**Hand-over after the customer visit: self-propelled pallet stretch wrapper**

The customer runs rented warehouses where pallets stand wherever there is floor. A fixed machine is no use to them. They want a battery cart that drives round the standing pallet by itself and lays stretch film in a spiral, one operator, no set-up for each pallet size. We expect to sell 150 a year.

**Work**
- Loads up to 1.8 m high, pallet included. The film's lower edge must come down to 100 mm above the floor.
- Film rolls: 500 mm wide, 76 mm core, up to 250 mm across and 20 kg.
- Film pull set at the panel, up to 150 N.
- 30 m/min on the open floor, 70 m/min in a fenced bay.

**People**
- On the open floor, if it touches someone, it must stop before any hard part reaches them. Nothing that comes down may trap a foot. EN 415-6 applies.

**Room and mass**
- Parked: through a 2.3 m door, at most 1,850 mm long.
- Wrapping: 2.6 m of headroom under the mezzanine.
- At most 420 kg, for their goods lift.

**Supply**
- 24 V, which their technicians know, and 600 W installed in all.
- Three hours of full-power running, then an overnight charge from a 100 to 240 V wall socket.
- Dry halls, 5 to 40 °C, level concrete, cardboard dust.

**Money and shop**
- Factory cost no more than €6,000. Competing machines sell above what this customer will pay.
- We are a sheet-metal and welding shop. Our press brake takes 2 m. Tools for the whole product may cost €15,000.

# The design

**What the pallet asks of the cart**

The 500 mm film must go from 100 mm above the floor up to 1.8 m, so the carriage has to climb at least 1.2 m. With 427 kg rolling at 1.5% (63 N) and 150 N of film pull, the drive must push 213 N. The roll hangs outside the wheelbase, so low mass forward has to balance it.

**Design decisions**

1. **The load steers the cart.** A scanner with a steering motor could follow any pallet, but it adds a motor, a drive and software, and the €6,000 aim rules it out. Instead a 260 mm tyre on an arm runs along the load. A track rod joins the arm to the two steered front wheels, and a spring pulls them toward the load. Straight ahead the spring is stretched by 72 mm at 5.9 N/mm, so 430 N act on a 76 mm lever: 33 Nm. The arm always points ahead of its pivot, so the load always turns the wheels away.

2. **One motor drives both rear wheels.** Two motors would need two drives kept in step round corners. A bought transaxle with a differential needs one. Its 400 W at 3,000 rpm, through 28:1 at 80%, give 14 Nm at each wheel and 80 m/min. The 213 N ask 12.8 Nm on 240 mm wheels.

3. **Batteries count as ballast.** Two sealed 12 V, 110 Ah blocks (64 kg) lie low, ahead of the drive axle. Three steel plates of 20 kg each lie over the steered wheels. Of any weight saved with lighter cells, about 55% would have to go back in as plate, which lies some 660 mm ahead of the axle against their 360.

4. **A single-stage mast.** A telescopic mast would lower the parked height, but the door allows 2.3 m and a fixed mast of 2,075 mm already gives 1,450 mm of travel. It is one channel folded from 3 mm sheet, 260 by 203.5 mm and 1,835 mm long, so it fits the 2 m press brake. Two stock channels welded inside are the rails.

5. **Main rollers that need no setting.** The 39 mm acetal rollers run in 41.3 mm tracks, because stock channel varies. The overhung carriage presses the lower rollers forward and the upper ones aft. Their axes are therefore offset by 1.1 mm each way, which holds the carriage plumb. Only the four side rollers are adjusted.

6. **A worm holds the carriage.** 150 W at 2,000 rpm, through 80:1 at 45%, give 26 Nm. On a 30.5 mm sprocket radius that is 840 N at 79 mm/s. Carriage and full roll are estimated at 63 kg, or 620 N. A self-retracting arrester catches the trolley if chain, key or worm fails.

7. **The film is braked on a roller, not at the core.** At the core, 150 N would ask 19 Nm on a 250 mm roll and 6 Nm near the end, so the brake would have to follow the diameter. Powered pre-stretch adds a motor that the 600 W and the cost don't allow. A 76 mm rubber-covered roller never asks more than 5.7 Nm, and its magnetic powder brake gives 10. The film lies on the rubber for 223 degrees. From 18 N of back tension, 150 N need a friction of 0.55.

8. **Touch stops it.** A scanner costs more than a polycarbonate band with four switches. The band's speed limit follows from braking: a 4 Nm motor brake, which the transaxle's order doesn't name yet, gives 112 Nm at the axle, which with rolling drag is 2.3 m/s². From 30 m/min the cart stops in 79 mm, 25 of them in an assumed 50 ms of delay; 35 m/min would take 102, and there are only 90. The traction drive itself holds the limit of 30. It is lifted only for a fenced lap, on a supervisor's code and the gate's radio signal. A contact mat covers the carriage's whole floor from below, and the last 200 mm down are run at 20 mm/s. Foot plate and mat reach 125 mm from the roll's spindle; at 54, a 250 mm roll would come down up to 71 mm outside them.

9. **Controls face away from the load.** The console on the mast is turned 45 degrees to the left. A folding tiller drives the cart by hand, hold-to-run. A switch at its foot tells whether it is upright, and the cart wraps only then. The tiller drives only while the lower limit switch and the lift's encoder both report the carriage down.

**Leads across things that move**

- Carriage leads run in a cable carrier inside the mast, walled off from the chain, and cross its 11 mm slot in a closed duct.
- Tiller leads go down the kingpin's 12 mm bore, where they twist with the steering.
- Console leads end in a keyed connector, so the console comes off whole.

**Making 150 a year**

- *Chassis, mast, arms, carriage:* S235, laser-cut, folded or sawn, welded, then powder coated. The rail tracks are masked. This needs no dies, only a gauge that sets the rails' distance.
- *Body, lid, console:* vacuum-formed ABS. Injection moulds for covers this size would break the €15,000. The shapes need draft (3 degrees on body and lid) and round edges.
- *Bumper band:* polycarbonate strip, bent hot, holes drilled.
- *Bearing housings, bearing spacers, stubs:* turned free-cutting steel, zinc plated. The lift shaft is C45, the feeler spindle 42CrMo4.
- *Guide rollers and reel cones:* turned acetal.
- *Lead duct:* printed PA12.
- *Bought:* transaxle, lift gearmotor, chain, film brake, arrester, wheels, bearings, batteries, charger, drives, safety relay, radio receiver with its gate kit, screen and switches.

**Assembly**

1. Weld and coat the frames, and press in the clinch nuts.
2. Fit weights, switches, transaxle and rear wheels to the chassis.
3. Fit both pivot housings, feeler arm, steering arm, spring and track rod, then the band.
4. Fill the mast on the bench with lift unit, trolley, chain and arrester. Bolt it on with four M12 screws.
5. Put the lead duct into the mast's slot and screw on the carriage frame, which shuts it in. Then fit rollers, top plate, brake, hood and reel.
6. Fit electrical plate, batteries and harness.
7. Lower the body on, lay the lid on, and add tiller, feeler wheel and console.

For service the lid lifts off by hand. Six screws free the body, and the charger's inlet stays behind on the electrical plate. With the console off, a long key reaches the side rollers.

**Check against the brief**

| Target | Verdict |
|---|---|
| Load 1.8 m, film down to 100 mm | Met: 2,026 and 76 mm |
| Rolls 250 mm, 20 kg | Met: 275 mm passes the hood, and the lift's 840 N raise the 620 N of carriage and 20 kg roll |
| Film pull 150 N | To be tested: the brake has enough torque, 10 Nm for the 5.7, but the rubber's grip is unproven |
| No set-up for each pallet | Pallet size needs none, but the feeler wheel has two heights that are set by hand, and the buyer has yet to say whether that will do. To be tested, also whether light loads stand its push |
| 30 m/min, open floor | Met on the straight: 30, which is the drive's limit. **Missed** in turns, where a kingpin switch, not in the model yet, must slow the cart; how far has to be worked out |
| 70 m/min, fenced | To be tested with the carriage low: the gearing gives 80, but at 150 N of pull the wheels' 14 Nm exceed the 12.8 asked by only 9%, on an assumed rolling drag that has to be measured. **Missed** above half height: 48, so that the steered wheels keep their grip. Whether more nose weight cures it within the 420 kg has to be worked out |
| Stops before a hard part touches | **Missed.** The left corner of the tiller's bracket is 104 mm behind the band, which bends an estimated 14 before it trips. That leaves 90 against the 79 that a stop from 30 m/min takes; brake torque, delay and bending have to be measured. In turns the bracket has less room and runs further: at 20 degrees to the left it is 76 against 83, and at full lock the band only softens the blow. A kingpin switch must slow the cart well before 20 degrees, to a speed still to be worked out. The feeler arm and its wheel, out to the right, have no switch and need a soft contact edge, deeper than their run to a stop. At full left lock the arm comes within about 30 mm of the body, so whether the edge can fold there or the lock must be cut has to be worked out. At full right lock the foot plate's left edge, behind the axle, swings 74 mm out of the cart's straight path. It has no switch either and needs a soft contact edge too |
| No trapped foot | To be tested. The mat covers the carriage's floor and reaches 125 mm from the spindle, as far as a 250 mm roll does (250 / 2), so no part of the roll comes down beside it |
| EN 415-6 | To be assessed |
| 5 to 40 °C, cardboard dust | To be tested |
| Press brake 2 m | Met: the longest folds, the mast's, are 1,835 mm |
| 2.3 m door, 1,850 mm long | Met: 2,075 and 1,679 |
| 2.6 m headroom | Met: 2,348 at the raised hood |
| 420 kg | **Missed** with a full roll: estimated at 427, or 407 without film, before larger batteries and more nose weight. Where the cart can lose steel, and what lighter cells would save, has to be worked out, and the first one weighed |
| 24 V, 600 W | 24 V met. 600 W **missed**: 400 + 150 + 51 for brakes, fan and screen make 601, and contactor, safety relay, radio and sensors come on top. Their draw has to be added up and a motor rated lower, or the buyer asked whether controls count |
| Three hours, overnight charge | **Missed** on paper: (550 / 0.8 + 50) × 3 / 24 = 92 Ah with motors at an assumed 80%, and 110 Ah blocks give about 85 in three hours. Larger ones must fit the 420 kg. Then 6 h at 15 A plus the tail, from a charger made for 100 to 240 V; to be tested |
| €6,000 and €15,000 of tools | Not costed: parts, hours and forming tools have to be priced before release. Mechanical steering, one traction motor, the roller brake and formed covers serve them |

At 80 m/min the cart needs about 450 mm to stop, so the band is no protection there and the fence has to be. A code can't see an open gate, so each bay gets a kit of gate switch, release button for the outside and safety radio sender, and the receiver sits on the cart's electrical plate. Without their signal the safety relay keeps the drive to the band's limit, and if it fails during a fast lap the cart stops. How far the fence must stand from the lap, with the radio's delay, has to be worked out. With a full roll at the top it tips at an estimated 13 degrees, which suits level floors only. A stop in reverse acts like 13 too, so the tiller drives only with the carriage down.

Still missing from the model:

- *Before release:* kingpin switch with its speed limit, the motor brake's 4 Nm in the transaxle's order, contact edges for feeler and foot plate, batteries, nose weight, and the saving of steel that makes room for them.

design.py (build123d, millimetres) builds the pieces and their assembly, and ends with product, the parts list, where each made piece names the folder of its shop programs. Its other words: bodies: what moves as one, the first standing still; joins: how the copies of a body hold; joints: a tree, each at 0 in the pose drawn; stops: copies that meet at the end of a range; loops: pins that close a linkage; couples: gears, screws, belts and cables; followers: pushed along until they touch; rolls: how it runs on the floor; springs: their two ends; cables: drawn only; order: each copy with the way it comes from, and how far; show: about six seconds of the product at work; along: threaded on before the wire is fixed; in_place: wound, tied or threaded where it sits; carries: the load of its use; yearly: how many are made in a year; spec: the ratings, loads, sizes and flows of such a product; drives: what moves each axis; tools: tool points with their payload. Part 1 of 5:

FILE: design.py
"""Self-propelled pallet stretch wrapper.

The origin lies on the floor under the rear axle; the cart travels toward -x, with the load on its right (+y).
"""

import functools
import math

from build123d import *


# ---------------------------------------------------------------- stock
T2, T3, T5, T6, T8, T10, T13, T19 = 1.52, 3.04, 4.76, 6.35, 7.94, 9.53, 12.7, 19.05  # sheet and plate
TUBE, TUBE_WALL, TUBE_CORNER = 38.1, 2.1, 4  # square tube of the tiller and the feeler arm
BAR_SMALL, BAR_LARGE = 19.05, 25.4
PITCH = {3: 0.5, 4: 0.7, 5: 0.8, 6: 1, 8: 1.25, 10: 1.5, 12: 1.75, 20: 2.5}  # ISO 261, coarse
CLEAR = {3: 3.4, 4: 4.5, 5: 5.5, 6: 6.6, 8: 9, 10: 11, 12: 13.5}  # ISO 273, medium
WASHER = {6: (6.4, 12, 1.6), 8: (8.4, 16, 1.6), 10: (10.5, 20, 2)}  # ISO 7089
CLINCH = {5: (6.4, 8.7, 2), 6: (8.7, 11, 4)}  # self-clinching nuts: hole, body, height
NUT = {4: (7, 3.2), 5: (8, 4.7), 6: (10, 5.2), 8: (13, 6.8), 10: (16, 8.4), 12: (18, 10.8), 20: (30, 18)}  # ISO 4032: across flats, height
B6001, B6202, B6204, B6206 = (12, 28, 8), (15, 35, 11), (20, 47, 14), (30, 62, 16)  # ISO 15: bore, outside, width
WELD_PLAY = 0.2  # of a bar in the hole that it is welded into
PILOT_PLAY = 0.2  # of a dowel or a spigot in the hole that it locates
LEAD = 0.5  # lead-in chamfer
TIGHT_SHAFT, TIGHT, TIGHT_PLASTIC = 0.01, 0.02, 0.08  # interference of a bearing on its shaft, in steel, in plastic

# ---------------------------------------------------------------- body and lid
NOSE_X = -440  # centre of the round nose
BODY_HALF, BODY_REAR, BODY_CORNER = 397, 128, 38
SKIRT_Z, STEP_Z, STEP = 210, 293, 11
DRAFT, SHELL = 3, 3
CROWN_R, CROWN_X, CROWN_Z = 2000, 50, 565  # the arched ledge that the lid lies on
RIM_HIGH, RIM_IN = 16, 7  # upstand that locates the lid
HATCH_HALF, HATCH_REAR, HATCH_CORNER = 320, 30, 40
ARCH_R, FLARE_R, FLARE = 140, 155, 4  # wheel arch and its raised lip
NOTCH_HALF, NOTCH_Z = 138, 280  # for the mast's foot and cables
NOSE_SCREWS = [(0, 24), (0, 48)]  # up the skirt from its edge
LEDGE_SCREWS = [(84, -335), (84, 335)]
STERN_X, STERN_SCREWS = BODY_REAR - 3, [(-335, 110), (335, 110)]  # y, and up from the skirt's edge
INLET_AT, INLET_HOLE = (292, 358), 40  # y and z of the charger's inlet on the electrical plate, and the body's opening for its plug
VENT_D, VENTS = 10, [(18 * k, up) for k in range(-6, 7) for up in (295, 313)]  # behind the mast: 20 cm2 for heat and charging gas
LID_HALF, LID_REAR, LID_CORNER, LID_Z = 364, 85, 34, 370
LID_R, LID_APEX_X, LID_TOP, LID_EDGE = 1300, -120, 646, 16
VALLEY_WIDE, VALLEY_Z, VALLEY_SLOPE = 296, 595, 58
DISH_X, DISH_Y, DISH_LONG, DISH_WIDE, DISH_Z, DISH_DRAFT = -62, 257, 184, 72, 620, 20

# ---------------------------------------------------------------- chassis and traction
DECK_Z, DECK_HALF, DECK_REAR, DECK_NOSE, DECK_STERN = 212, 389, 118, -826.5, 114.5  # the last two are the seats of the body's brackets
DECK_TOP = DECK_Z + T13
WHEEL_D, WHEEL_WIDE, WHEEL_RIM, WHEEL_Y = 240, 80, 208, 292  # WHEEL_Y: the hub's inner face
AXLE_Z = WHEEL_D / 2
HUB_LONG, HALF_SHAFT_D = 70, 25
WELL_HALF, WELL_Y = 85, 290  # wheel openings in the deck
GUARD_HALF, GUARD_Y, GUARD_Z = 90, (286, 385), 263  # a guard over each opening
AXLE_PAD, HANGER_Y, HANGER_HALF, SADDLE_BOLT = 56, 240, 55, 42
HANGER_Z, SADDLE_Z = AXLE_Z - AXLE_PAD / 2 + 4, AXLE_Z - AXLE_PAD / 2 - T19  # the saddle closes on the pad, 4 short of the hanger
MOTOR_AT = (-112, 140)  # traction motor, x and z
SIDE_Y, SIDE_FRONT, SIDE_REAR, SIDE_Z, SIDE_FLANGE = 385, -392, -154, 18, 62
SLOT_X, SLOT_WIDE, SLOT_TOP = -191, 18, 150
SADDLE_SCREW, HANGING_HOLE = (-175, 166), (-281, 201)
ARM_NOTCH, TAB_WINDOW, RIGHT_GUSSET_X = (-236, 162), 50, -205  # the right plate lets the feeler arm pass over it
GUSSET = 50
MOTOR_HOLE, SWITCH_HOLES = (-200, -228), [(-175, -362), (-175, 362)]  # cable ways through the deck
BATTERY, BATTERY_X, BATTERY_PLAY = (330, 173, 220), -360, 2  # 12 V 110 Ah block
BATTERY_Y = BATTERY[1] / 2
BATTERY_Z = DECK_TOP + T3
POLE_X, POLE_HIGH = 135, 14
TRAY_LIP, TIE_Y, TIE_LONG = 40, 200, 270
FOAM_LONG, FOAM_WIDE = 150, 25  # foam on the tray's lips takes up the cases' scatter
WEIGHTS, WEIGHT_R, WEIGHT_REAR, WEIGHT_BOLTS = 3, 380, -535, [(-700, -160), (-700, 160)]

# ---------------------------------------------------------------- bumper
BAND_Z, BAND_HIGH, BAND_THICK, BAND_CENTRE, BAND_END = 80, 85, 5, -700, -300
BAND_SCREWS = [(x, BAND_Z + z) for x in (-365, -320) for z in (-22, 22)]
COVER_X, COVER_Z = (-399, -205), (18, 160)
COVER_SCREWS = [(x, BAND_Z + z) for x in (-384, -218) for z in (-52, 52)]
SPACER_D, SPACER_SPIGOT, COVER_STAND = 10, 8, 14
BUMPER_TRAVEL, SLIDER_PLAY, TAB_X, TAB_LONG, TAB_HIGH = 6, 0.5, -190, 58, 40
BAND_Y = SIDE_Y + SLIDER_PLAY + T5  # inner face
GUIDE_IN, SWITCH_IN = 24, 47  # inward from the side plate's face
BUMPER_SPRING = dict(wire=0.9, outer=12, active_coils=9, free_length=48, fitted_length=SIDE_REAR - T5 - TAB_X, ends="closed")
SWITCH_BARREL, PLUNGER_OUT, PLUNGER_STROKE, SWITCH_GAP = 31, 36, 5, 2  # the gap is set by the switch's thread and lock nut
SWITCH_X = TAB_X + SWITCH_GAP + PLUNGER_OUT
TONGUE_X, TONGUE_HIGH, FLANK_X, FLANK_PRESSED = -520, 60, -500, 3  # each flank holds a switch shut, which is set to open 2 further out: a blow on the nose bulges both, one from the side sways the far one

# ---------------------------------------------------------------- steering; u runs forward from the kingpin
KING_X, STEER_RIGHT, STEER_LEFT = -620, 35, 60  # it rests against its right stop
HOUSING_D, HOUSING_HIGH, HOUSING_FLANGE, HOUSING_PCD, FLANGE_THICK = 76, 88, 112, 96, 10
KING_COLLAR, KING_FOOT, KING_FLATS, KING_BORE, KING_THREAD, RING_HIGH = 38, 25, 24, 12, 26, 4
LEVER_Z = DECK_Z + HOUSING_HIGH + RING_HIGH
KING_NECK = LEVER_Z + T13 - 0.7
KING_TOP = KING_NECK + 3 + KING_THREAD
CLIP_AT, CLIP_BORE, CLIP_WALL, CLIP_REACH = (KING_X + 14, -150), 8.6, 1.6, 14  # a P-clip on the nose weights holds the two leads that enter the kingpin
LEVER_LONG, LEVER_HALF, LEVER_PIN_U = 100, 22, 80
STOP_U, STOP_SLOT, STOP_RUBBER, STOP_RUBBER_HIGH = 120, 40, 31.75, 20  # the left stop: a pin on the arm runs in a slot of the deck
REST_AT, REST_BUFFER, REST_GIVE = (205, 172), (50, 40, 10, 28), 8  # the right stop takes the spring's 49 J: u and z, a rubber buffer and its stud, the degrees that it may give
STOP_TOP = DECK_TOP - 2
SPRING_POST, SPRING_Z, HOOK_GROOVE, HOOK_BELOW, HOOK_WIRE = (-600, 305), 400, 7, 16, 6
FRONT_D, FRONT_WIDE, FRONT_RIM, FRONT_HUB, FRONT_V = 200, 50, 164, 58, 90  # FRONT_V: the hub's inner face
ARM_TOP, ARM_LOW, ARM_REAR, ARM_FRONT, ARM_PLATE_U, ARM_FLOOR_U = 200, 128, -50, 289, 215, 30
ARM_FLOOR_Z, ARM_SADDLE_U = ARM_LOW + 4, 120  # the leads are tied to a saddle on the arm's floor
FRICTION_D, FRICTION_THICK, SLEEVE_SHORT = 36, 2, 0.6  # the stop sleeve is short, so that the cheeks close on the friction washers
ARM_INSIDE = TUBE + 2 * FRICTION_THICK
ARM_HALF = ARM_INSIDE / 2 + T6
PIVOT_U, PIVOT_Z, SPARE_HOLE_U = 271, 174, 247
FOLD = 60

# ---------------------------------------------------------------- tiller and feeler
FOOT_RISE, TAIL, POST_U, CRANK_Z, CRANK_LEAN, STEM_U, TILLER_TOP = 35, 23, 330, 630, 30, 223, 1166
FOOT_BORE, FOOT_BORE_AT = 9, (-12, -11)  # for the lead: under the pivot, so that folding slackens it, and to the left of the switch
UPRIGHT_Y, UPRIGHT_BALL, UPRIGHT_PRESSED, UPRIGHT_STROKE = 8, 6, 2.5, 4  # the foot's tail presses a switch shut; it opens 3 degrees from upright
UPRIGHT_BALL_U = PIVOT_U - (TAIL + UPRIGHT_BALL / 2) / math.cos(math.radians(FOOT_RISE))
UPRIGHT_U, UPRIGHT_BARREL, UPRIGHT_LONG = 235, 40, 46
ELBOW_Z = PIVOT_Z + (POST_U - PIVOT_U) * math.tan(math.radians(FOOT_RISE))
STEM_Z = CRANK_Z + (POST_U - STEM_U) / math.tan(math.radians(CRANK_LEAN))
GRIP_D, GRIP_WALL, GRIP_Z, GRIP_LEAD, GRIP_R, GRIP_BEND = 25.4, 2.1, 1140, 100, 76, 133
BRACKET_Z, BRACKET_BOLT, BRACKET_DROP, SPARE_SCREW = 534, 24, 14, (48, 7)
FEELER_PIVOT, FEELER_ANGLE, FEELER_REACH = (-220, 290), 63, 580  # it swings forward to 26 degrees, so that the load always turns the wheels away
FEELER_TAIL, FEELER_SEAT, ROOT_AT, PIN_END, PIN_HEAD = 145, 80, 22, 25, 8  # along the arm's lever; its pin
CRANK_R, CRANK_ANGLE, EYE_R = 75, 38, 16  # the steering's crank points aft and to the left
ROD_D, ROD_BALL, ROD_HEAD, ROD_END, ROD_SCREWED = 15.875, (19.05, 14), (28, 10.5), 48, 18  # track rod, with ISO 12240-4 rod ends M10
FEELER_LOW, FEELER_HIGH, RISER_AT, RISER_ANGLE, ARM_PAST = 188, 339, 345, 75, 28
LINK_Z = FEELER_LOW - TUBE / 2 - T13  # under crank and feeler lever
RISER_RUN = (FEELER_HIGH - FEELER_LOW) / math.tan(math.radians(RISER_ANGLE))
FEELER_D, FEELER_WIDE, FEELER_HUB_Z = 260, 100, 180
BUSH_D, BUSH_HIGH, SHANK_D, SHANK_BORE, SLEEVE_HIGH = 22.225, 44, 15, 15.5, 85  # the sleeve goes under the arm to lower the wheel onto the pallet
BUSH_Z = FEELER_HIGH - BUSH_HIGH / 2
CLAMP_Z = BUSH_Z + BUSH_HIGH + SLEEVE_HIGH

# ---------------------------------------------------------------- mast and lift
MAST_X, MAST_DEEP, MAST_HALF, MAST_TOP = 130, 203.5, 130, 2075
MAST_REAR, MAST_Z = MAST_X + MAST_DEEP, DECK_TOP + T13
MAST_BOLTS = [(x, y) for x in (165, 300) for y in (-75, 75)]
MAST_DOWEL, MAST_DOWELS = (10, 24), [(150, 0), (315, 0)]
MAST_WINDOW = (-56, 262, 96, 34)  # cable way: y, z, wide, high
CAP_SCREWS, HEAD_SCREWS = [(-113, 2060), (113, 2060)], [(-83, 1966), (83, 1966)]
CAP_LIP, CAP_BROW, CAP_TONGUE = 22, 29, (94, 1955)  # depth of its sides and its front; half width and lower edge of its tongue
STAY_SCREW = (159, 620)
LOOP_X, LOOP_Y, LOOP_Z = 190, -60, (1220, 440)  # the carriage's leads run in a chain carrier: its fixed and its moving end
CARRIER_END, CARRIER_SCREWS = (27, 36, 18, 3), [(0, -8), (0, 8)]  # wide, long, high, wall
TROUGH_X, TROUGH_Y, TROUGH_Z = 286, -40, (360, 1240)
RAIL_WIDE, RAIL_LEG, RAIL_WALL, RAIL_TOP = 50.8, 31.75, 4.76, MAST_TOP - T2
RAIL_X, RAIL_Y = MAST_REAR - RAIL_WIDE / 2, MAST_HALF - T3
SLOT_HALF, STRIP_SCREW_Y = 5.5, 109  # too narrow for a finger
RAIL_MID = (MAST_Z + RAIL_TOP) / 2
STRIP_SCREWS_Z = [RAIL_MID + 425 * k for k in range(-2, 3)]
STRIP_HOLE = 4.8  # ISO 273, coarse, for so long a row
KEY_HOLE, KEY_Z = 7, 1750  # behind the console a long key reaches each side roller's screw
SHELF_Z, LUG_X, LUG_LONG = 2032, 250, 30  # the head bracket lies on two lugs
LUGS = [(LUG_X, side * (RAIL_Y - BAR_SMALL / 2)) for side in (-1, 1)]
LIFT, BUFFER_D, BUFFER_HIGH, BUFFER_STUD, BUFFER_Y = 1450, 20, 15, 10, 40
BAR_Z = (MAST_Z + BUFFER_HIGH + BAR_SMALL / 2, SHELF_Z - BUFFER_HIGH - BAR_SMALL / 2 - LIFT)
BAR_HALF, TROLLEY_HALF, SIDE_ROLLER_Z = 96, 85, (312, 508)
TROLLEY_X = RAIL_X + BAR_SMALL / 2
ROLLER_D, ROLLER_WIDE, ROLLER_COLLAR, LIP_BORE, BUSH_BORE = 39, 13, 6, 24, 9  # 2.3 of play in a stock channel, which strays by 0.8; the bush's wide bore sets a side roller, on its M6 screw, by 1.5
ROLLER_SET = 1.1  # the overhung carriage keeps the lower rollers on the front flanges and the upper ones on the rear; so far off the middle, they hold it plumb
ARRESTER, ARRESTER_AT, ARRESTER_SCREWS = (96, 50, 100), (243, 67), [(-28, 0), (28, 0)]  # under the head bracket; its belt catches the trolley if chain, screw or key fails
BELT_Y, BELT_WIDE, BELT_THICK, BELT_OUT, ANCHOR_HIGH = 62, 25, 1.5, 38, 40
SIDE_ROLLER_Y = RAIL_Y - RAIL_WALL - ROLLER_D / 2 - 0.3
BLADE_Z, SPINE_X, SPINE_HALF = (300, 490), MAST_REAR + 9, 45  # the chain anchor reaches through the slot to the spine, whose welds clear the covers
CARRIAGE_BOLTS = [(y, z) for y in (-24, 24) for z in (320, 470)]
SPINE_DOWEL, SPINE_DOWELS = (8, 16), [(-24, 355), (24, 435)]
LEAD_Z, DUCT, DUCT_BORE = 520, (8.4, 26), (6, 22)  # the carriage's leads cross the slot in a closed duct
CHAIN_PITCH, CHAIN_ROLLER, CHAIN_HIGH, CHAIN_INSIDE, CHAIN_WIDE = 12.7, 8.51, 11.8, 7.75, 16.6  # ISO 606 08B-1
TEETH, SPAN_LINKS, SPROCKET_WIDE, SPROCKET_HUB = 15, 128.5, 7.2, 22  # 272 links, so none is cranked
PITCH_R = CHAIN_PITCH / 2 / math.sin(math.pi / TEETH)
CHAIN_X, DRIVE_Z = 226, 305
IDLER_Z = DRIVE_Z + SPAN_LINKS * CHAIN_PITCH
ANCHOR_Z, ANCHOR_LINKS, KEEPER_X, KEEPER_STAND = DRIVE_Z + 9 * CHAIN_PITCH, 5, 280, 18
KEEPER_SCREWS = [(KEEPER_X, ANCHOR_Z + z) for z in (-18, 18)]
GEARBOX_Y, GEARBOX_WIDE, GEARBOX_PCD, LIFT_SHAFT_D = 28, 78, 75, 18  # size 040 worm reducer
LIFT_KEY = (6, 6, 16)  # DIN 6885 A
MOUNT_BOLTS = [(CHAIN_X - 45, -22), (CHAIN_X + 45, -22)]
FORK, FORK_WALL, FORK_CORNER, FORK_BELOW = (38.1, 38.1, 101.6), 4.76, 7, 43
IDLER_HUB = 28.2  # the idler's inner ring slips into the unmachined tube, and the screw closes the walls on it
SENSOR_FOOT, SENSOR_UP, SENSOR_X, SENSOR_Y = 42, BUFFER_HIGH + BAR_SMALL / 2, 278, -72
SENSOR_SCREWS, SENSOR_GAP = [(-28, -11), (-28, 11)], 3.5  # the gap is more than the trolley's play

# ---------------------------------------------------------------- film carriage
BACK_X, BACK_HALF, BACK_FLANGE = SPINE_X + T13, 125, 40
FOOT_Z, TOP_Z = 52, 652
FOOT_TOP, TOP_TOP = FOOT_Z + T6, TOP_Z + T6
HOOD_X, HOOD_Y, HOOD_TOP, HOOD_FLANGE = (342, 584), (-143, 172), 898, 24
HOOD_SCREWS = [(x, y) for x in (430, 520) for y in (HOOD_Y[0] + 14, HOOD_Y[1] - 14)]
HOOD_VENT, HOOD_VENTS = (70, 6), [(15 + 20 * k, z) for k in range(-5, 6) for z in (712, 842)]  # 90 cm2 in each end, for the brake's fan
FLANGE_SCREWS = [(BACK_X + 26, y) for y in (-95, -20, 75)]
POST_AT, TOP_LEAD_AT = (567, -125), (412, -36)
MAT_THICK, MAT_LEAD_AT = 10, (376, -70)  # the contact mat covers the whole foot plate, and nothing hangs below it
FULL_ROLL_R = 125  # foot plate and mat reach as far from the spindle, so that no roll comes down beside them
ROLL_AT, ROLL_Z, ROLL_D, ROLL_HIGH, CORE_D = (422, -283), 76, 178, 500, 76.2  # 3 inch core; a roll of 275 passes the hood
REEL_TUBE, REEL_WALL, REEL_SEAT, IDLER_WALL = 38.1, 3.175, 20, 1.6
CONE_Z, CONE_HIGH, TOP_CONE_Z, TOP_CONE_HIGH = FOOT_TOP + T2, 58, 500, 40
SHELF_D, DRAG_BORE, DRAG_RECESS, DRAG_DISC = 100, 76, 2, (102, 40)  # the lower cone's rim rubs on a bare disc, and gives the film 18 to 22 N of back tension
CORE_PINS, CORE_PIN_BALL, CORE_PIN_LONG, CORE_PIN_UP = 3, 6, 19, 27  # spring plungers in the lower cone make the core turn it
THRUST_WASHER = (26, 44, 1.5)  # ISO 6525
REEL_SPRING = dict(wire=2.5, outer=32.5, active_coils=4, free_length=40, fitted_length=24, ends="closed")  # 60 N, so that an empty roll drags like a full one
REEL_SPRING_Z = TOP_CONE_Z + TOP_CONE_HIGH + THRUST_WASHER[2]
SPINDLE_TOP = REEL_SPRING_Z + REEL_SPRING["fitted_length"]
BRAKE_AT, IDLER_REACH, IDLER_ANGLE = (481, 74), 82, 22.5  # the film lies on the brake roller for 223 degrees, and all three gaps are 25
IDLERS_AT = [(BRAKE_AT[0] - IDLER_REACH * math.cos(math.radians(IDLER_ANGLE)), BRAKE_AT[1] + side * IDLER_REACH * math.sin(math.radians(IDLER_ANGLE))) for side in (-1, 1)]
DRUM_D, DRUM_WALL, DRUM_RIM, DRUM_RUBBER, DRUM_Z = 63.5, 3.175, 63, 76.2, (64, 614)
FLANGE_D, FLANGE_RIM, FLANGE_HUB, FLANGE_HIGH, FLANGE_PCD, JOURNAL_D, JOURNAL_RIM = 68, 6, 43, 12, 55, 20, 4
SLEEVE_Z = (DRUM_Z[0], 610)  # the lower bearing lies inside the roller, so that the rubber reaches 12 below the film
FLANGE_SPIGOT, FLANGE_LIP, FLOAT = 40, 4, 1  # each roller's upper bearing floats, for the frame's tolerances
JOURNAL_Z = TOP_Z - B6202[2] - FLOAT
BRAKE_D, BRAKE_HIGH, BRAKE_FLANGE, BRAKE_PCD, BRAKE_BORE, BRAKE_FINS, FAN_HIGH = 112, 56, 140, 127, 14, 24, 38
BRAKE_Z = TOP_TOP + BUFFER_HIGH  # on rubber mounts, so that it follows the journal
BRAKE_KEY = (5, 5, 20)  # DIN 6885 A
STUB_COLLAR, PLUG_RIM = 8, 2
PHOTOCELL_AT, PHOTOCELL_AIM, PHOTOCELL_LEAD_AT = (545, 140), 30, (568, 72)  # turned forward, it sees the load all round the lap, at 800 or less

# ---------------------------------------------------------------- console; e runs across its face, toward the nose
PAD_HIGH, PAD_HALF, PAD_Z, PAD_STAND = 15, 126, (950, 1842), 15
PAD_SCREWS = [(y, z) for y in (-98, 98) for z in (972, 1818)]
FACE_TURN, FACE_FROM, FACE_WIDE = 45, (MAST_X - PAD_HIGH, -117), 252
POD_RIGHT, POD_Z, POD_STEP = 112, (1066, 1794), 24
POD_TOP_ARC, POD_SWEEP = [(26, 1766), (-66, 1650)], [(-66, 1358), (52, 1208)]
PLATE_E, PLATE_Z, PLATE_KNEE, PLATE_TOE, PLATE_LAP = (12, 203), (1231, 1718), 1358, 82, 17
PLATE_SCREWS = [(e, z) for e in (21, 194) for z in (1705, 1540, 1375)] + [(21, 1244)]
SCREEN_AT, SCREEN_SIZE, SCREEN_CUT = (107.5, 1586), (148, 212, 8), (138, 192)  # 7 inch panel
SCREEN_SCREWS = [(SCREEN_AT[0] + e, SCREEN_AT[1] + z) for e in (-45, 45) for z in (-101, 101)]
STOP_AT, WHITE_AT, BLACK_AT, KEY_AT = (107.5, 1421), [(158, 1369), (107.5, 1315)], (57, 1369), (57, 1270)
BUTTON_HOLE = 22.3  # IEC 60947-5-1
CONSOLE_HOLE, CONNECTOR = (-60, 1330), (40, 14, 22)  # in the mast; the console's connector: across, behind and before the wall

# ---------------------------------------------------------------- electrical plate: y and z of each unit
PANEL_X, PANEL_HALF, PANEL_WAIST, PANEL_FOOT, PANEL_LIP = 97, 348, 280, 60, 31
PANEL_BOLTS = [(52, y) for y in (-240, -130, 130, 240)]
EARTH_AT = (322, 404)
BOARD_AT, BOARD, BOARD_STAND = (-20, 475), (130, 90, 1.6), 12
BOARD_HOLES = [(x, y) for x in (-60, 0, 60) for y in (-40, 40)]
SOCKETS = {  # on the board: place, JST series and ways; no two are alike, so that each plug fits only its own
    "supply": ((-57, 0), "VH", 2), "film brake": ((45, -36), "VH", 3),
    "relay": ((-47, 36), "XH", 3), "screen": ((-32, 36), "XH", 4), "buttons": ((-14, 36), "XH", 5), "tiller": ((15, 36), "XH", 6),
    "photocell": ((-45, -36), "PH", 3), "low limit": ((-29, -36), "PH", 4), "high limit": ((-13, -36), "PH", 5),
    "travel": ((14, -36), "ZH", 3), "height": ((28, -36), "ZH", 4), "traction": ((32, 36), "ZH", 5), "lift": ((46, 36), "ZH", 6),
}
UNITS = {  # place, size, terminals
    "Charger": ((205, 478), (220, 120, 62), {"+": (70, -40), "-": (50, -40), "mains": (-70, -40), "lock": (25, -40)}),
    "Traction drive": ((190, 335), (150, 100, 48), {"+": (48, 30), "-": (18, 30), "M1": (-18, 30), "M2": (-48, 30), "brake": (-40, -28), "io": (40, -28)}),
    "Lift drive": ((40, 345), (110, 80, 36), {"+": (28, 22), "-": (8, 22), "M": (-24, 22), "io": (0, -22)}),
    "Contactor": ((-200, 335), (84, 60, 64), {"in": (16, 14), "out": (-16, 14), "coil": (12, -16), "mirror": (-12, -16)}),
    "Fuse holder": ((-270, 480), (104, 40, 32), {"in": (24, 0), "out": (-24, 0)}),
    "Branch fuses": ((-88, 360), (110, 60, 32), {f"{way} {end}": (y, z) for way, y in (("control", 26), ("charger", 0), ("lift", -26)) for end, z in (("in", -18), ("out", 18))}),
    "Isolator": ((-278, 416), (84, 48, 48), {"in": (16, 0), "out": (-16, 0)}),
    "Radio receiver": ((-270, 530), (104, 40, 40), {"io": (0, 0)}),
    "Safety relay": ((-150, 480), (70, 90, 90), {"loop": (10, 33), "reset": (-10, 33), "coil": (10, 11), "enable": (-10, 11), "override": (10, -11), "tiller": (-10, -11), "io": (0, -33)}),
}
UNIT_EAR, UNIT_BASE, TERMINAL_HIGH = 7, 3, 8


# ================================================================ sketches and features
def tan(degrees):
    return math.tan(math.radians(degrees))


def polar(radius, degrees, centre=(0, 0)):
    return (centre[0] + radius * math.cos(math.radians(degrees)), centre[1] + radius * math.sin(math.radians(degrees)))


def ring_of(count, pcd, first=0, centre=(0, 0)):
    return [polar(pcd / 2, first + 360 * k / count, centre) for k in range(count)]


def outline(*corners, on=Plane.XY, soften=fillet):
    """A polygon; a third number rounds that corner."""
    with BuildSketch() as s:
        with BuildLine():
            Polyline(*[c[:2] for c in corners], close=True)
        make_face()
        for c in corners:
            if len(c) == 3:
                soften(s.vertices().sort_by_distance((*c[:2], 0))[0], c[2])
    face = s.face()
    return on * (face if face.normal_at().Z > 0 else -face)


def half_section(*corners):
    """(radius, z) round a turned piece; a third number chamfers that corner."""
    return outline(*corners, on=Plane.XZ, soften=chamfer)


def folded(thickness, *corners, on=Plane.XY):
    """The section of bent sheet. One face runs through the corners, with the metal on its left; the inside radius is one thickness, more in plate."""
    radius = thickness * (1 if thickness < 6 else 1.25)
    points = [Vector(c) for c in corners]
    ways = [(b - a).normalized() for a, b in zip(points, points[1:])]
    near, far = [], []
    for k, point in enumerate(points):
        before, after = ways[max(k - 1, 0)], ways[min(k, len(ways) - 1)]
        across = point + Vector(0, 0, 1).cross(before + after) * (thickness / (1 + before.dot(after)))
        turn = before.cross(after).Z
        radii = [(), ()] if abs(turn) < 1e-6 else [(radius + thickness,), (radius,)][:: 1 if turn > 0 else -1]
        near.append((point.X, point.Y, *radii[0]))
        far.append((across.X, across.Y, *radii[1]))
    return outline(*near, *reversed(far), on=on)


def nosed(half, rear, corner, z=0):
    """The cart's plan: a half-round nose, straight sides and a square stern."""
    with BuildSketch(Plane.XY.offset(z)) as s:
        with BuildLine():
            Polyline((NOSE_X, -half), (rear, -half), (rear, half), (NOSE_X, half))
            ThreePointArc((NOSE_X, half), (NOSE_X - half, 0), (NOSE_X, -half))
        make_face()
        fillet(s.vertices().group_by(Axis.X)[-1], corner)
    return s.sketch


def holes(d, spots, on=Plane.XY, depth=None):
    """Holes in the piece that is being built."""
    with Locations(*[on.location * Pos(*spot) for spot in spots]):
        Hole(d / 2, depth)


def blind_threads(d, depth, spots, on):
    """Tapped holes below a face, drilled three pitches deeper."""
    core, floor = (d - PITCH[d]) / 2, depth + 3 * PITCH[d]
    with BuildPart() as hole:
        revolve(half_section((0, 0), (d / 2, 0), (d / 2, -depth), (core, -depth), (core, -floor), (0, -floor - core * tan(31))))
    with Locations(*[on.location * Pos(*spot) for spot in spots]):
        add(hole.part, mode=Mode.SUBTRACT)


def keyseat(key, radius, z):
    """A DIN 6885 seat on the +x side of a shaft along z."""
    with BuildSketch(Plane.YZ.offset(radius - key_depth(key))) as s:
        with Locations((0, z)):
            SlotOverall(key[2], key[0], rotation=90)
    extrude(s.sketch, key[1], mode=Mode.SUBTRACT)


def key_depth(key):
    return key[1] / 2 + 0.5


def keyway(key, radius):
    """The slot for that key through a hub along z."""
    Box(radius - key_depth(key) + key[1] + 0.3, key[0], 400, align=(Align.MIN, Align.CENTER, Align.CENTER), mode=Mode.SUBTRACT)


def disc(d, z0, z1, at=(0, 0), mode=Mode.ADD):
    with Locations((*at, (z0 + z1) / 2)):
        Cylinder(d / 2, z1 - z0, mode=mode)


def block(xs, ys, zs, mode=Mode.ADD):
    with Locations(tuple(sum(pair) / 2 for pair in (xs, ys, zs))):
        Box(*(abs(b - a) for a, b in (xs, ys, zs)), mode=mode)


def top_rim(builder):
    return max((f for f in builder.faces() if f.normal_at().Z > 0.7), key=lambda f: f.area).outer_wire().edges()


def facing(z):
    """The plane at that height, looking down."""
    return Plane((0, 0, z), (1, 0, 0), (0, 0, -1))


def place(origin, up=(0, 0, 1), x=None):
    """A place whose z axis points along up."""
    return Plane(origin, x or ((1, 0, 0) if abs(up[0]) < 0.5 else (0, 1, 0)), up).location


def lengthwise(y):
    """Stands a plate drawn in x and z upright; it reaches from y toward -y."""
    return Plane.XZ.offset(-y).location


def crosswise(x):
    """Stands a plate drawn in y and z upright; it reaches from x toward +x."""
    return Plane.YZ.offset(x).location


UP, DOWN, AFT, FORE, RIGHT, LEFT = (0, 0, 1), (0, 0, -1), (1, 0, 0), (-1, 0, 0), (0, 1, 0), (0, -1, 0)
SIDES = (-1, 1)
NOSE = Plane((NOSE_X - BODY_HALF, 0, SKIRT_Z), LEFT, (-1, 0, tan(DRAFT)))
STERN = Plane((STERN_X, 0, SKIRT_Z), RIGHT, (1, 0, tan(DRAFT)))
FACE = Plane((*FACE_FROM, 0), (*polar(1, -FACE_TURN), 0), (*polar(1, 180 + FACE_TURN), 0))  # its x is -e
STEERING = Pos(KING_X, 0) * Rot(0, 0, -STEER_RIGHT)  # its x is -u
FEELER_ARM = Pos(*FEELER_PIVOT) * Rot(0, 0, 180 - FEELER_ANGLE)
CRANK_PIN = polar(CRANK_R, -CRANK_ANGLE)
ROD_PINS = [polar(CRANK_R, -CRANK_ANGLE - STEER_RIGHT, (KING_X, 0)), polar(FEELER_TAIL, -FEELER_ANGLE, FEELER_PIVOT)]
ROD_LONG = round(math.dist(*ROD_PINS)) - 2 * (ROD_END - ROD_SCREWED)
KING_HOUSINGS = [(KING_X, 0), FEELER_PIVOT]
PHOTOCELL_FOOT = place((*PHOTOCELL_AT, TOP_Z), DOWN, (*polar(1, 90 + PHOTOCELL_AIM), 0))
FOLD_STOP = polar((TUBE + BAR_SMALL) / 2 / math.cos(math.radians(FOLD / 2)), FOOT_RISE - 90 - FOLD / 2, (PIVOT_U, PIVOT_Z))  # u and z of the stop sleeve
LEVER_PIN_AT = polar(LEVER_PIN_U, 180 - STEER_RIGHT, (KING_X, 0))
HOOKED = [(d - HOOK_GROOVE + HOOK_WIRE) / 2 for d in (BAR_SMALL, BAR_LARGE)]  # how far each hook lies beyond its post's axis
STEERING_SPRING = dict(wire=HOOK_WIRE, outer=48, active_coils=30, free_length=270, fitted_length=math.dist(LEVER_PIN_AT, SPRING_POST) + sum(HOOKED), ends="hooks")


def on_face(spots):
    return [(-e, z) for e, z in spots]


def unit_screws(name):
    (y, z), (wide, _, _), _ = UNITS[name]
    return [(y + side * (wide / 2 - UNIT_EAR), z) for side in SIDES]


# ================================================================ formed covers
def tapered(half, rear, corner, z0, z1, below=0):
    """The plan at z0, drawn up to z1 with draft; below runs it on downward."""
    grow = below * tan(DRAFT)
    with BuildPart() as p:
        extrude(nosed(half + grow, rear + grow, corner + grow, z0 - below), z1 - z0 + below, taper=DRAFT)
    return p.part


def arched(radius, apex_x, top, inset):
    """All that lies under an arch which rises from the nose and runs out level."""
    with BuildPart() as p:
        with BuildSketch(Plane.XZ):
            with BuildLine():
                arc = CenterArc((apex_x, top - radius), radius - inset, 90, math.degrees(math.asin((apex_x + 880) / radius)))
                Polyline(arc @ 1, ((arc @ 1).X, 0), (200, 0), (200, top - inset), arc @ 0)
            make_face()
        extrude(amount=500, both=True)
    return p.part


@functools.cache
def body_form(inset=0, below=0, ease=0):
    """The body as a solid; with inset, the tool that it is formed over, whose outer radii ease opens."""
    with BuildPart() as rim:
        add(tapered(LID_HALF - RIM_IN - inset, LID_REAR - RIM_IN - inset, LID_CORNER - RIM_IN - inset, LID_Z, 600))
        add(arched(CROWN_R, CROWN_X, CROWN_Z, inset - RIM_HIGH), mode=Mode.INTERSECT)
        fillet(rim.edges().filter_by(lambda e: min(v.Z for v in e.vertices()) > LID_Z + 1 and not across_top(e)), 8 - inset + ease)
    with BuildPart() as p:
        add(tapered(BODY_HALF - STEP - inset, STERN_X - inset, BODY_CORNER - STEP + 2 - inset, SKIRT_Z, 600))
        add(arched(CROWN_R, CROWN_X, CROWN_Z, inset), mode=Mode.INTERSECT)
        fillet(p.edges().filter_by(lambda e: min(v.Z for v in e.vertices()) > STEP_Z and not across_top(e)), 10 - inset + ease)
        with BuildPart(mode=Mode.PRIVATE) as skirt:
            add(tapered(BODY_HALF - inset, BODY_REAR - inset, BODY_CORNER - inset, SKIRT_Z, STEP_Z - inset, below))
            fillet(top_rim(skirt), 8 - inset + ease)
        with BuildPart(mode=Mode.PRIVATE) as flare:
            add(tapered(BODY_HALF + FLARE - inset, BODY_REAR + FLARE - inset, BODY_CORNER + FLARE - inset, SKIRT_Z, STEP_Z, below))
            with Locations(Plane.XZ * Pos(0, AXLE_Z)):
                Cylinder(FLARE_R - inset, 3 * BODY_HALF, mode=Mode.INTERSECT)
            fillet(flare.edges().filter_by(lambda e: e.center().Z > SKIRT_Z + 1), 12 - inset + ease)
        add(rim.part)
        fillet(p.edges(Select.NEW), 4 + inset)
        add(skirt.part)
        fillet(p.edges(Select.NEW).filter_by(lambda e: e.center().Z > SKIRT_Z + 1), 4 + inset)
        add(flare.part)
    return p.part


def across_top(edge):
    """The line where an arch runs into the level."""
    return edge.geom_type == GeomType.LINE and abs(edge.tangent_at(0).Y) > 0.99 and min(abs(edge.center().X - x) for x in (CROWN_X, LID_APEX_X)) < 0.01


def make_body():
    with BuildPart() as p:
        add(body_form())
        add(body_form(SHELL), mode=Mode.SUBTRACT)
        extrude(nosed(HATCH_HALF, HATCH_REAR, HATCH_CORNER, LID_Z - 20), 300, mode=Mode.SUBTRACT)
        holes(2 * ARCH_R, [(0, AXLE_Z)], Plane.XZ, 2 * BODY_HALF)
        extrude(outline((-NOTCH_HALF, 0), (NOTCH_HALF, 0), (NOTCH_HALF, NOTCH_Z), (-NOTCH_HALF, NOTCH_Z), on=Plane.YZ.offset(PANEL_X)), 50, mode=Mode.SUBTRACT)
        holes(CLEAR[6], NOSE_SCREWS, NOSE, 10)
        holes(CLEAR[6], STERN_SCREWS, STERN, 10)
        holes(INLET_HOLE, [(INLET_AT[0], INLET_AT[1] - SKIRT_Z)], STERN, 10)
        holes(VENT_D, VENTS, STERN, 10)
        holes(CLEAR[6], LEDGE_SCREWS, Plane.XY.offset(CROWN_Z), 6)
    return p.part


@functools.cache
def lid_form(inset=0, below=0):
    with BuildPart() as valley:
        with BuildSketch(Plane.YZ.offset(-600)) as s:
            with Locations((0, VALLEY_Z - inset)):
                Trapezoid(VALLEY_WIDE + 2 * inset * tan(VALLEY_SLOPE / 2) + 240 / tan(VALLEY_SLOPE), 120, VALLEY_SLOPE, align=(Align.CENTER, Align.MAX), rotation=180)
            fillet(s.vertices().group_by(Axis.Y)[0], 24 + inset)
        extrude(amount=800)
    with BuildPart() as dish:
        with BuildSketch(Plane.XY.offset(DISH_Z - inset)):
            grow = 2 * inset * tan(45 - DISH_DRAFT / 2)
            SlotOverall(DISH_LONG + grow, DISH_WIDE + grow)
        extrude(amount=50, taper=-DISH_DRAFT)
        fillet(dish.edges().group_by(Axis.Z)[0], 12 + inset)
    with BuildPart() as p:
        add(tapered(LID_HALF - inset, LID_REAR - inset, LID_CORNER - inset, LID_Z, 700, below))
        add(arched(LID_R, LID_APEX_X, LID_TOP, inset), mode=Mode.INTERSECT)
        fillet(p.edges().filter_by(lambda e: min(v.Z for v in e.vertices()) > LID_Z + 1 and not across_top(e)), LID_EDGE - inset)
        add(valley.part, mode=Mode.SUBTRACT)
        fillet(p.edges(Select.NEW), 10 - inset)
        for side in SIDES:
            add(Pos(DISH_X, side * DISH_Y) * dish.part, mode=Mode.SUBTRACT)
            fillet(p.edges(Select.NEW), 8 - inset)
    return p.part


def make_lid():
    with BuildPart() as p:
        add(lid_form())
        add(lid_form(SHELL), mode=Mode.SUBTRACT)
        add(arched(CROWN_R, CROWN_X, CROWN_Z, 0), mode=Mode.SUBTRACT)
    return p.part


@functools.cache
def console_form(inset=0, below=0):
    """A flat pad on the mast, and on it a wedge whose face looks forward and to the left."""
    heel, nose = (polar(e, 180 - FACE_TURN, FACE_FROM) for e in (-7, FACE_WIDE))
    with BuildPart() as pod:
        with BuildSketch(Plane.XY.offset(PAD_Z[0])):
            add(outline(heel, (MAST_X - 2, heel[1] - 0.5), (MAST_X - 2, POD_RIGHT + 4), nose))
            if inset:
                offset(amount=-inset, kind=Kind.INTERSECTION)
        extrude(amount=PAD_Z[1] - PAD_Z[0])
        with BuildSketch(Plane.XZ):
            with BuildLine():
                step = (FACE_FROM[0] - POD_STEP, POD_Z[0] + 4)
                ThreePointArc((MAST_X + 10, POD_Z[1]), *POD_TOP_ARC)
                Line(POD_TOP_ARC[1], POD_SWEEP[0])
                ThreePointArc(*POD_SWEEP, step)
                Polyline(step, (MAST_X + 10, POD_Z[0] - 4), (MAST_X + 10, POD_Z[1]))
            make_face()
            if inset:
                offset(amount=-inset, kind=Kind.INTERSECTION)
        extrude(amount=MAST_HALF * 2, both=True, mode=Mode.INTERSECT)
        fillet(pod.edges().filter_by(lambda e: min(v.X for v in e.vertices()) < FACE_FROM[0]), 8 - inset)
    with BuildPart() as p:
        grow = below * tan(10) - inset / math.cos(math.radians(10))
        with BuildSketch(Plane((MAST_X + below, 0, sum(PAD_Z) / 2), LEFT, FORE)):
            RectangleRounded(2 * (PAD_HALF + grow), PAD_Z[1] - PAD_Z[0] + 2 * grow, 14 + grow)
        extrude(amount=PAD_HIGH + below - inset, taper=10)
        fillet(p.edges().group_by(Axis.X)[0], 6 - inset)
        add(pod.part)
    return p.part


def plate_outline(lap=0):
    """The console plate; with lap, the opening behind it."""
    with BuildSketch() as s:
        add(outline(*on_face([(PLATE_E[0], PLATE_Z[0]), (PLATE_TOE, PLATE_Z[0]), (PLATE_E[1], PLATE_KNEE), (PLATE_E[1], PLATE_Z[1]), (PLATE_E[0], PLATE_Z[1])])))
        if lap:
            offset(amount=-lap, kind=Kind.INTERSECTION)
        fillet(s.vertices(), 8)
    return s.sketch


def make_console_shell():
    with BuildPart() as p:
        add(console_form())
        add(console_form(SHELL), mode=Mode.SUBTRACT)
        split(bisect_by=Plane.YZ.offset(MAST_X - 0.5), keep=Keep.BOTTOM)  # it stands on its spacers, clear of the paint
        extrude(FACE * plate_outline(PLATE_LAP), 5, both=True, mode=Mode.SUBTRACT)
        holes(CLEAR[4], on_face(PLATE_SCREWS), FACE, 5)
        holes(CLEAR[6], PAD_SCREWS, Plane.YZ.offset(MAST_X - PAD_HIGH), 5)
    return p.part


def make_console_plate():
    with BuildPart() as p:
        with BuildSketch():
            add(plate_outline())
            with Locations(*on_face([SCREEN_AT])):
                RectangleRounded(*SCREEN_CUT, 2, mode=Mode.SUBTRACT)
        extrude(amount=T2)
        holes(BUTTON_HOLE, on_face([STOP_AT, *WHITE_AT, BLACK_AT, KEY_AT]), depth=5)
        holes(CLEAR[4], on_face(PLATE_SCREWS), depth=5)
        holes(CLEAR[3], on_face(SCREEN_SCREWS), depth=5)
    return p.part


def make_cover_spacer():  # its spigot is welded into the side plate
    spigot = (SPACER_SPIGOT - WELD_PLAY) / 2
    with BuildPart() as p:
        revolve(half_section((2.5, -T5), (spigot, -T5, 0.3), (spigot, 0), (SPACER_D / 2, 0), (SPACER_D / 2, COVER_STAND, 0.3), (2.5, COVER_STAND)))  # M5
    return p.part


# ================================================================ chassis
def stop_slot():
    """The arc that the steering's stop pin runs in."""
    first, last = 180 - STEER_RIGHT - REST_GIVE, 180 + STEER_LEFT
    half = (last - first) / 2
    apex = polar(-STOP_RUBBER / 2 / math.sin(math.radians(half)), first + half)
    with BuildSketch() as s:
        Circle(STOP_U + STOP_SLOT / 2)
        Circle(STOP_U - STOP_SLOT / 2, mode=Mode.SUBTRACT)
        add(outline(apex, *[polar(3 * STOP_U, degrees, apex) for degrees in (first, first + half, last)]), mode=Mode.INTERSECT)
        fillet(s.vertices().filter_by(lambda v: abs(v.Y) > STOP_SLOT), 4)
    return s.sketch


def make_deck():
    with BuildPart() as p:
        with BuildSketch():
            add(nosed(DECK_HALF, DECK_REAR, 28))
            add(outline((0, -MAST_HALF), (MAST_REAR, -MAST_HALF, 5), (MAST_REAR, MAST_HALF, 5), (0, MAST_HALF)))
            with Locations(*[(0, side * (WELL_Y + 100)) for side in SIDES]):
                RectangleRounded(2 * WELL_HALF, 200, 10, mode=Mode.SUBTRACT)
            with Locations((DECK_NOSE - 10, 0)):
                Rectangle(20, 200, mode=Mode.SUBTRACT)  # seat of the nose bracket
            with Locations(*[(DECK_STERN + 10, y) for y, _ in STERN_SCREWS]):
                Rectangle(20, 26, mode=Mode.SUBTRACT)  # seats of the stern brackets
            add(Pos(KING_X, 0) * stop_slot(), mode=Mode.SUBTRACT)
        extrude(amount=T13)
        holes(HOUSING_D + 0.5, KING_HOUSINGS)
        holes(8, [at for centre in KING_HOUSINGS for at in ring_of(4, HOUSING_PCD, 45, centre)] + PANEL_BOLTS)
        holes(CLEAR[8], [(BATTERY_X, side * TIE_Y) for side in SIDES])
        holes(18, MOUNT_BOLTS)  # room for screw heads
        holes(12, WEIGHT_BOLTS)
        holes(CLEAR[12], MAST_BOLTS)
        holes(MAST_DOWEL[0], MAST_DOWELS)
        holes(BAR_LARGE + WELD_PLAY, [SPRING_POST])
        holes(40, [MOTOR_HOLE])
        holes(20, SWITCH_HOLES)
    return p.part


def side_plate(slot_low, slot_high):
    """The left hand; the slider's tab passes between those heights, and the tongue lies behind the band."""
    low, high, left, right = BAND_Z - TONGUE_HIGH / 2, BAND_Z + TONGUE_HIGH / 2, SLOT_X - SLOT_WIDE / 2, SLOT_X + SLOT_WIDE / 2
    with BuildPart() as p:
        extrude(folded(T5, (TONGUE_X, 0), (SIDE_REAR, 0), (SIDE_REAR, SIDE_FLANGE), on=Plane.XY.offset(SIDE_Z)), DECK_Z - SIDE_Z)
        extrude(outline((0, 0), (0, DECK_TOP), (SIDE_FRONT, DECK_TOP), (SIDE_FRONT, high, 4), (TONGUE_X, high, 10), (TONGUE_X, low, 10), (SIDE_FRONT, low, 4), (SIDE_FRONT, 0), on=Plane.XZ), 2 * SIDE_FLANGE, both=True, mode=Mode.INTERSECT)
        extrude(outline((left, slot_low, 3), (right, slot_low, 3), (right, slot_high, 3), (left, slot_high, 3), on=Plane.XZ), 10, both=True, mode=Mode.SUBTRACT)
        holes(SPACER_SPIGOT, COVER_SCREWS, Plane.XZ, 10)
        holes(CLEAR[6], [SADDLE_SCREW], Plane.XZ, 10)
        holes(12, [(FLANK_X, BAND_Z)], Plane.XZ, 10)  # M12 x 1 for the flank's switch
        holes(5, [(GUIDE_IN, BAND_Z)], Plane.YZ.offset(SIDE_REAR), 10)
        holes(12, [(SWITCH_IN, BAND_Z)], Plane.YZ.offset(SIDE_REAR), 10)  # M12 x 1 for the slider's switch
    return p.part


def make_left_side_plate():
    with BuildPart() as p:
        add(side_plate(0, SLOT_TOP))
        holes(6, [HANGING_HOLE], Plane.XZ, 10)
    return p.part


def make_right_side_plate():
    x, z = ARM_NOTCH
    with BuildPart() as p:
        add(side_plate(BAND_Z - TAB_WINDOW / 2, BAND_Z + TAB_WINDOW / 2))
        extrude(outline((TONGUE_X, z), (x, z, 6), (x, DECK_TOP), (TONGUE_X, DECK_TOP), on=Plane.XZ), 10, both=True, mode=Mode.SUBTRACT)
        mirror(about=Plane.XZ, mode=Mode.REPLACE)
    return p.part


def make_gusset():
    with BuildPart() as p:
        extrude(outline((0, 0), (0, -GUSSET), (4, -GUSSET), (GUSSET, -4), (GUSSET, 0)), T5)
    return p.part


def make_axle_hanger():
    seat, top = AXLE_PAD / 2 + 0.2, AXLE_Z + AXLE_PAD / 2 - HANGER_Z
    with BuildPart() as p:
        extrude(outline((-HANGER_HALF, 0), (-seat, 0, 3), (-seat, top), (seat, top), (seat, 0, 3), (HANGER_HALF, 0), (HANGER_HALF, DECK_Z - HANGER_Z), (-HANGER_HALF, DECK_Z - HANGER_Z), soften=chamfer), T19)
        blind_threads(10, 24, [(side * SADDLE_BOLT, T19 / 2) for side in SIDES], Plane.XZ)
    return p.part


def make_axle_saddle():  # 175 MPa with its screws at 48 Nm
    with BuildPart() as p:
        with BuildSketch():
            RectangleRounded(2 * SADDLE_BOLT + 36, 36, 6)
        extrude(amount=T19)
        holes(CLEAR[10], [(side * SADDLE_BOLT, 0) for side in SIDES])
    return p.part

def make_deck_rib():  # carries the mast's moment forward
    with BuildPart() as p:
        extrude(outline((-HANGER_HALF, 0), (-HANGER_HALF, -25), (0, -60, 20), (MAST_X, -60, 20), (MAST_REAR - 10, -15), (MAST_REAR - 10, 0)), T10)
    return p.part


def make_nose_bracket():
    with BuildPart() as p:
        extrude(outline((-15, 2), (15, 2), (15, 62, 5), (-15, 62, 5)), T6)
        holes(6, NOSE_SCREWS)
    return p.part


def make_stern_bracket():
    up = STERN_SCREWS[0][1]
    with BuildPart() as p:
        extrude(outline((-12, 2), (12, 2), (12, up + 14, 5), (-12, up + 14, 5)), T6)
        holes(6, [(0, up)])
    return p.part


def make_wheel_guard():  # keeps what the tyre throws out of the electrics
    inner, outer = GUARD_Y
    with BuildPart() as p:
        extrude(folded(T2, (-GUARD_HALF, DECK_TOP), (-GUARD_HALF, GUARD_Z), (GUARD_HALF, GUARD_Z), (GUARD_HALF, DECK_TOP), on=Plane.XZ.offset(-outer)), outer - inner - 2 * T2)
        extrude(folded(T2, (inner, DECK_TOP), (inner, GUARD_Z), (outer, GUARD_Z), on=Plane.YZ), GUARD_HALF - 2 * T2, both=True)
    return p.part


def make_stop_lug():  # hangs under the deck, with the steering's buffer
    u, z = REST_AT
    with BuildPart() as p:
        extrude(outline((-u - 28, DECK_Z), (-u - 28, z - 28, 12), (28 - u, z - 28, 12), (28 - u, DECK_Z)), T13)
        holes(REST_BUFFER[2], [(-u, z)])
    return p.part


def make_battery_tray():
    long, wide = BATTERY[0] / 2 + BATTERY_PLAY + T3, BATTERY[1] + BATTERY_PLAY + T3
    with BuildPart() as p:
        extrude(folded(T3, (-long, TRAY_LIP), (-long, 0), (long, 0), (long, TRAY_LIP), on=Plane.XZ), wide - 4 * T3, both=True)
        extrude(folded(T3, (-wide, TRAY_LIP), (-wide, 0), (wide, 0), (wide, TRAY_LIP), on=Plane.YZ), long - 4 * T3, both=True)
    return p.part


def make_battery_bar():
    with BuildPart() as p:
        with BuildSketch():
            RectangleRounded(40, 2 * TIE_Y + 30, 8)
        extrude(amount=T6)
        holes(CLEAR[8], [(0, side * TIE_Y) for side in SIDES])
    return p.part


def make_nose_weight():  # keeps the steered wheels down against the film's pull
    with BuildPart() as p:
        with BuildSketch() as s:
            with Locations((NOSE_X, 0)):
                Circle(WEIGHT_R)
            with Locations((WEIGHT_REAR, 0)):
                Rectangle(2 * WEIGHT_R, 2 * WEIGHT_R, align=(Align.MIN, Align.CENTER), mode=Mode.SUBTRACT)
            add(outline((KING_X - 62, -62, 55), (WEIGHT_REAR + 10, -62), (WEIGHT_REAR + 10, 62), (KING_X - 62, 62, 55)), mode=Mode.SUBTRACT)
            fillet(s.vertices().group_by(Axis.X)[-1], 6)
            with Locations(polar(30, 115, SPRING_POST)):
                SlotCenterToCenter(60, BAR_LARGE + 14, rotation=115, mode=Mode.SUBTRACT)
        extrude(amount=T19)
        holes(14, WEIGHT_BOLTS)
        holes(6, [CLIP_AT])
    return p.part


def round_bar(d, long, bore=0):
    with BuildPart() as p:
        with BuildSketch():
            Circle(d / 2)
            if bore:
                Circle(bore / 2, mode=Mode.SUBTRACT)
        extrude(amount=long)
    return p.part


def make_stop_pin():
    return round_bar(BAR_SMALL, STOP_TOP - ARM_TOP + T13)


def make_stop_rubber():
    return round_bar(STOP_RUBBER, STOP_RUBBER_HIGH, BAR_SMALL + 0.05)


def hook_post(d, hook_z):
    """A post with a groove for the spring's hook."""
    neck, low, high, top = (d - HOOK_GROOVE) / 2, hook_z - HOOK_GROOVE / 2, hook_z + HOOK_GROOVE / 2, hook_z + HOOK_BELOW
    with BuildPart() as p:
        revolve(half_section((0, 0), (d / 2, 0), (d / 2, low), (neck, low), (neck, high), (d / 2, high), (d / 2, top, 1), (0, top)))
    return p.part


def make_spring_post():
    return hook_post(BAR_LARGE, SPRING_Z - DECK_Z)


def make_lever_pin():
    return hook_post(BAR_SMALL, SPRING_Z - LEVER_Z)


def coil(spring):
    return round_bar(spring["outer"], spring["fitted_length"], spring["outer"] - 2 * spring["wire"])


def make_steering_spring():
    long, mean = STEERING_SPRING["fitted_length"], STEERING_SPRING["outer"] - HOOK_WIRE
    with BuildPart() as p:
        add(coil(STEERING_SPRING))
        for end in (0, long):
            block((-mean, mean), (-mean, mean), (end - 0.75 * mean, end + 0.75 * mean), Mode.SUBTRACT)
        with Locations(*[Plane.XZ * Pos(0, z) for z in (mean / 2, long - mean / 2)]):
            Torus(mean / 2, HOOK_WIRE / 2 - 0.05)
        block((-mean, mean), (-mean, mean), (0, long), Mode.INTERSECT)
    return p.part


def make_electrical_plate():
    top = CROWN_Z - SHELL
    with BuildPart() as p:
        extrude(folded(T3, (PANEL_X - PANEL_FOOT, DECK_TOP), (PANEL_X, DECK_TOP), (PANEL_X, top), (PANEL_X - PANEL_LIP, top), on=Plane.XZ), PANEL_HALF, both=True)
        for side in SIDES:  # clear of the wheels
            extrude(outline((side * PANEL_WAIST, 0), (side * 400, 0), (side * 400, 400), (side * PANEL_HALF, 400), (side * PANEL_WAIST, 300), on=Plane.YZ), 2 * PANEL_X, mode=Mode.SUBTRACT)
        face = Plane.YZ.offset(PANEL_X)
        with BuildSketch(face):
            with Locations(MAST_WINDOW[:2]):
                RectangleRounded(*MAST_WINDOW[2:], 8)
        extrude(amount=-T3, mode=Mode.SUBTRACT)
        holes(CLINCH[5][0], [spot for name in UNITS for spot in unit_screws(name)], face, 5)
        holes(BUTTON_HOLE, [INLET_AT], face, 5)
        holes(5, [EARTH_AT], face, 5)  # clinch stud
        holes(4.2, [(BOARD_AT[0] + y, BOARD_AT[1] + z) for y, z in BOARD_HOLES], face, 5)  # clinch stand-offs
        holes(CLEAR[8], PANEL_BOLTS, Plane.XY.offset(DECK_TOP), 5)
        holes(CLINCH[6][0], LEDGE_SCREWS, Plane.XY.offset(top), 5)
    return p.part


def make_control_board():
    with BuildPart() as p:
        with BuildSketch():
            Rectangle(*BOARD[:2])
        extrude(amount=BOARD[2])
        holes(3.2, BOARD_HOLES)
    return p.part


# ================================================================ bumper
def make_bumper_band():
    """Its yellow and black stripes are a printed film."""
    with BuildPart() as p:
        with BuildSketch(Plane.XY.offset(BAND_Z)):
            for half, mode in ((BAND_Y + BAND_THICK, Mode.ADD), (BAND_Y, Mode.SUBTRACT)):
                with Locations((BAND_CENTRE + 500, 0)):
                    SlotCenterToCenter(1000, 2 * half, mode=mode)
            with Locations((BAND_END, 0)):
                Rectangle(2000, 2000, align=(Align.MIN, Align.CENTER), mode=Mode.SUBTRACT)
        extrude(amount=BAND_HIGH / 2, both=True)
        holes(CLEAR[4], BAND_SCREWS, Plane.XZ, 2 * BAND_Y)
    return p.part


def make_bumper_slider():  # runs greased between the four spacers, and its shoulders stop on them
    (front, low), _, (rear, _), _ = COVER_SCREWS
    guide, shoulder = BAND_Z - low - SPACER_D / 2 - 0.3, BAND_Z - low + SPACER_D / 2
    first, last, face = front + SPACER_D / 2, rear - SPACER_D / 2 - BUMPER_TRAVEL, -SLIDER_PLAY - T5
    edge = [(COVER_X[0] + 1, guide), (first, guide), (first, shoulder), (last, shoulder), (last, guide), (TAB_X - 15, guide), (TAB_X - 15, TAB_HIGH / 2), (TAB_X + 1, TAB_HIGH / 2)]
    with BuildPart() as p:
        extrude(folded(T5, (COVER_X[0] + 1, face), (TAB_X, face), (TAB_X, TAB_LONG)), shoulder, both=True)
        extrude(outline(*edge, *[(x, -z) for x, z in reversed(edge)], on=Plane.XZ), 2 * TAB_LONG, both=True, mode=Mode.INTERSECT)
        holes(4, [(x, z - BAND_Z) for x, z in BAND_SCREWS], Plane.XZ, 6)
        holes(7.5, [(GUIDE_IN, 0)], Plane.YZ.offset(TAB_X), 5)
    return p.part


def make_bumper_cover():
    with BuildPart() as p:
        extrude(outline(*[(COVER_X[i], COVER_Z[k], 4) for i, k in ((0, 0), (1, 0), (1, 1), (0, 1))]), T3)
        holes(CLEAR[5], COVER_SCREWS)
    return p.part


def make_bumper_spring():
    return coil(BUMPER_SPRING)


# ================================================================ steering
def make_kingpin_housing():  # two 6206 bearings
    seat, wide = B6206[1] - TIGHT, B6206[2]
    outer, flange = HOUSING_D / 2, HOUSING_FLANGE / 2
    with BuildPart() as p:
        revolve(half_section((seat / 2, 0, LEAD), (outer, 0, 1), (outer, T13), (flange, T13, LEAD), (flange, T13 + FLANGE_THICK, LEAD), (outer, T13 + FLANGE_THICK), (outer, HOUSING_HIGH, 1), (seat / 2, HOUSING_HIGH, LEAD),
                             (seat / 2, HOUSING_HIGH - wide), (seat / 2 - 4, HOUSING_HIGH - wide), (seat / 2 - 4, wide), (seat / 2, wide)))
        holes(CLEAR[8], ring_of(4, HOUSING_PCD, 45))
    return p.part
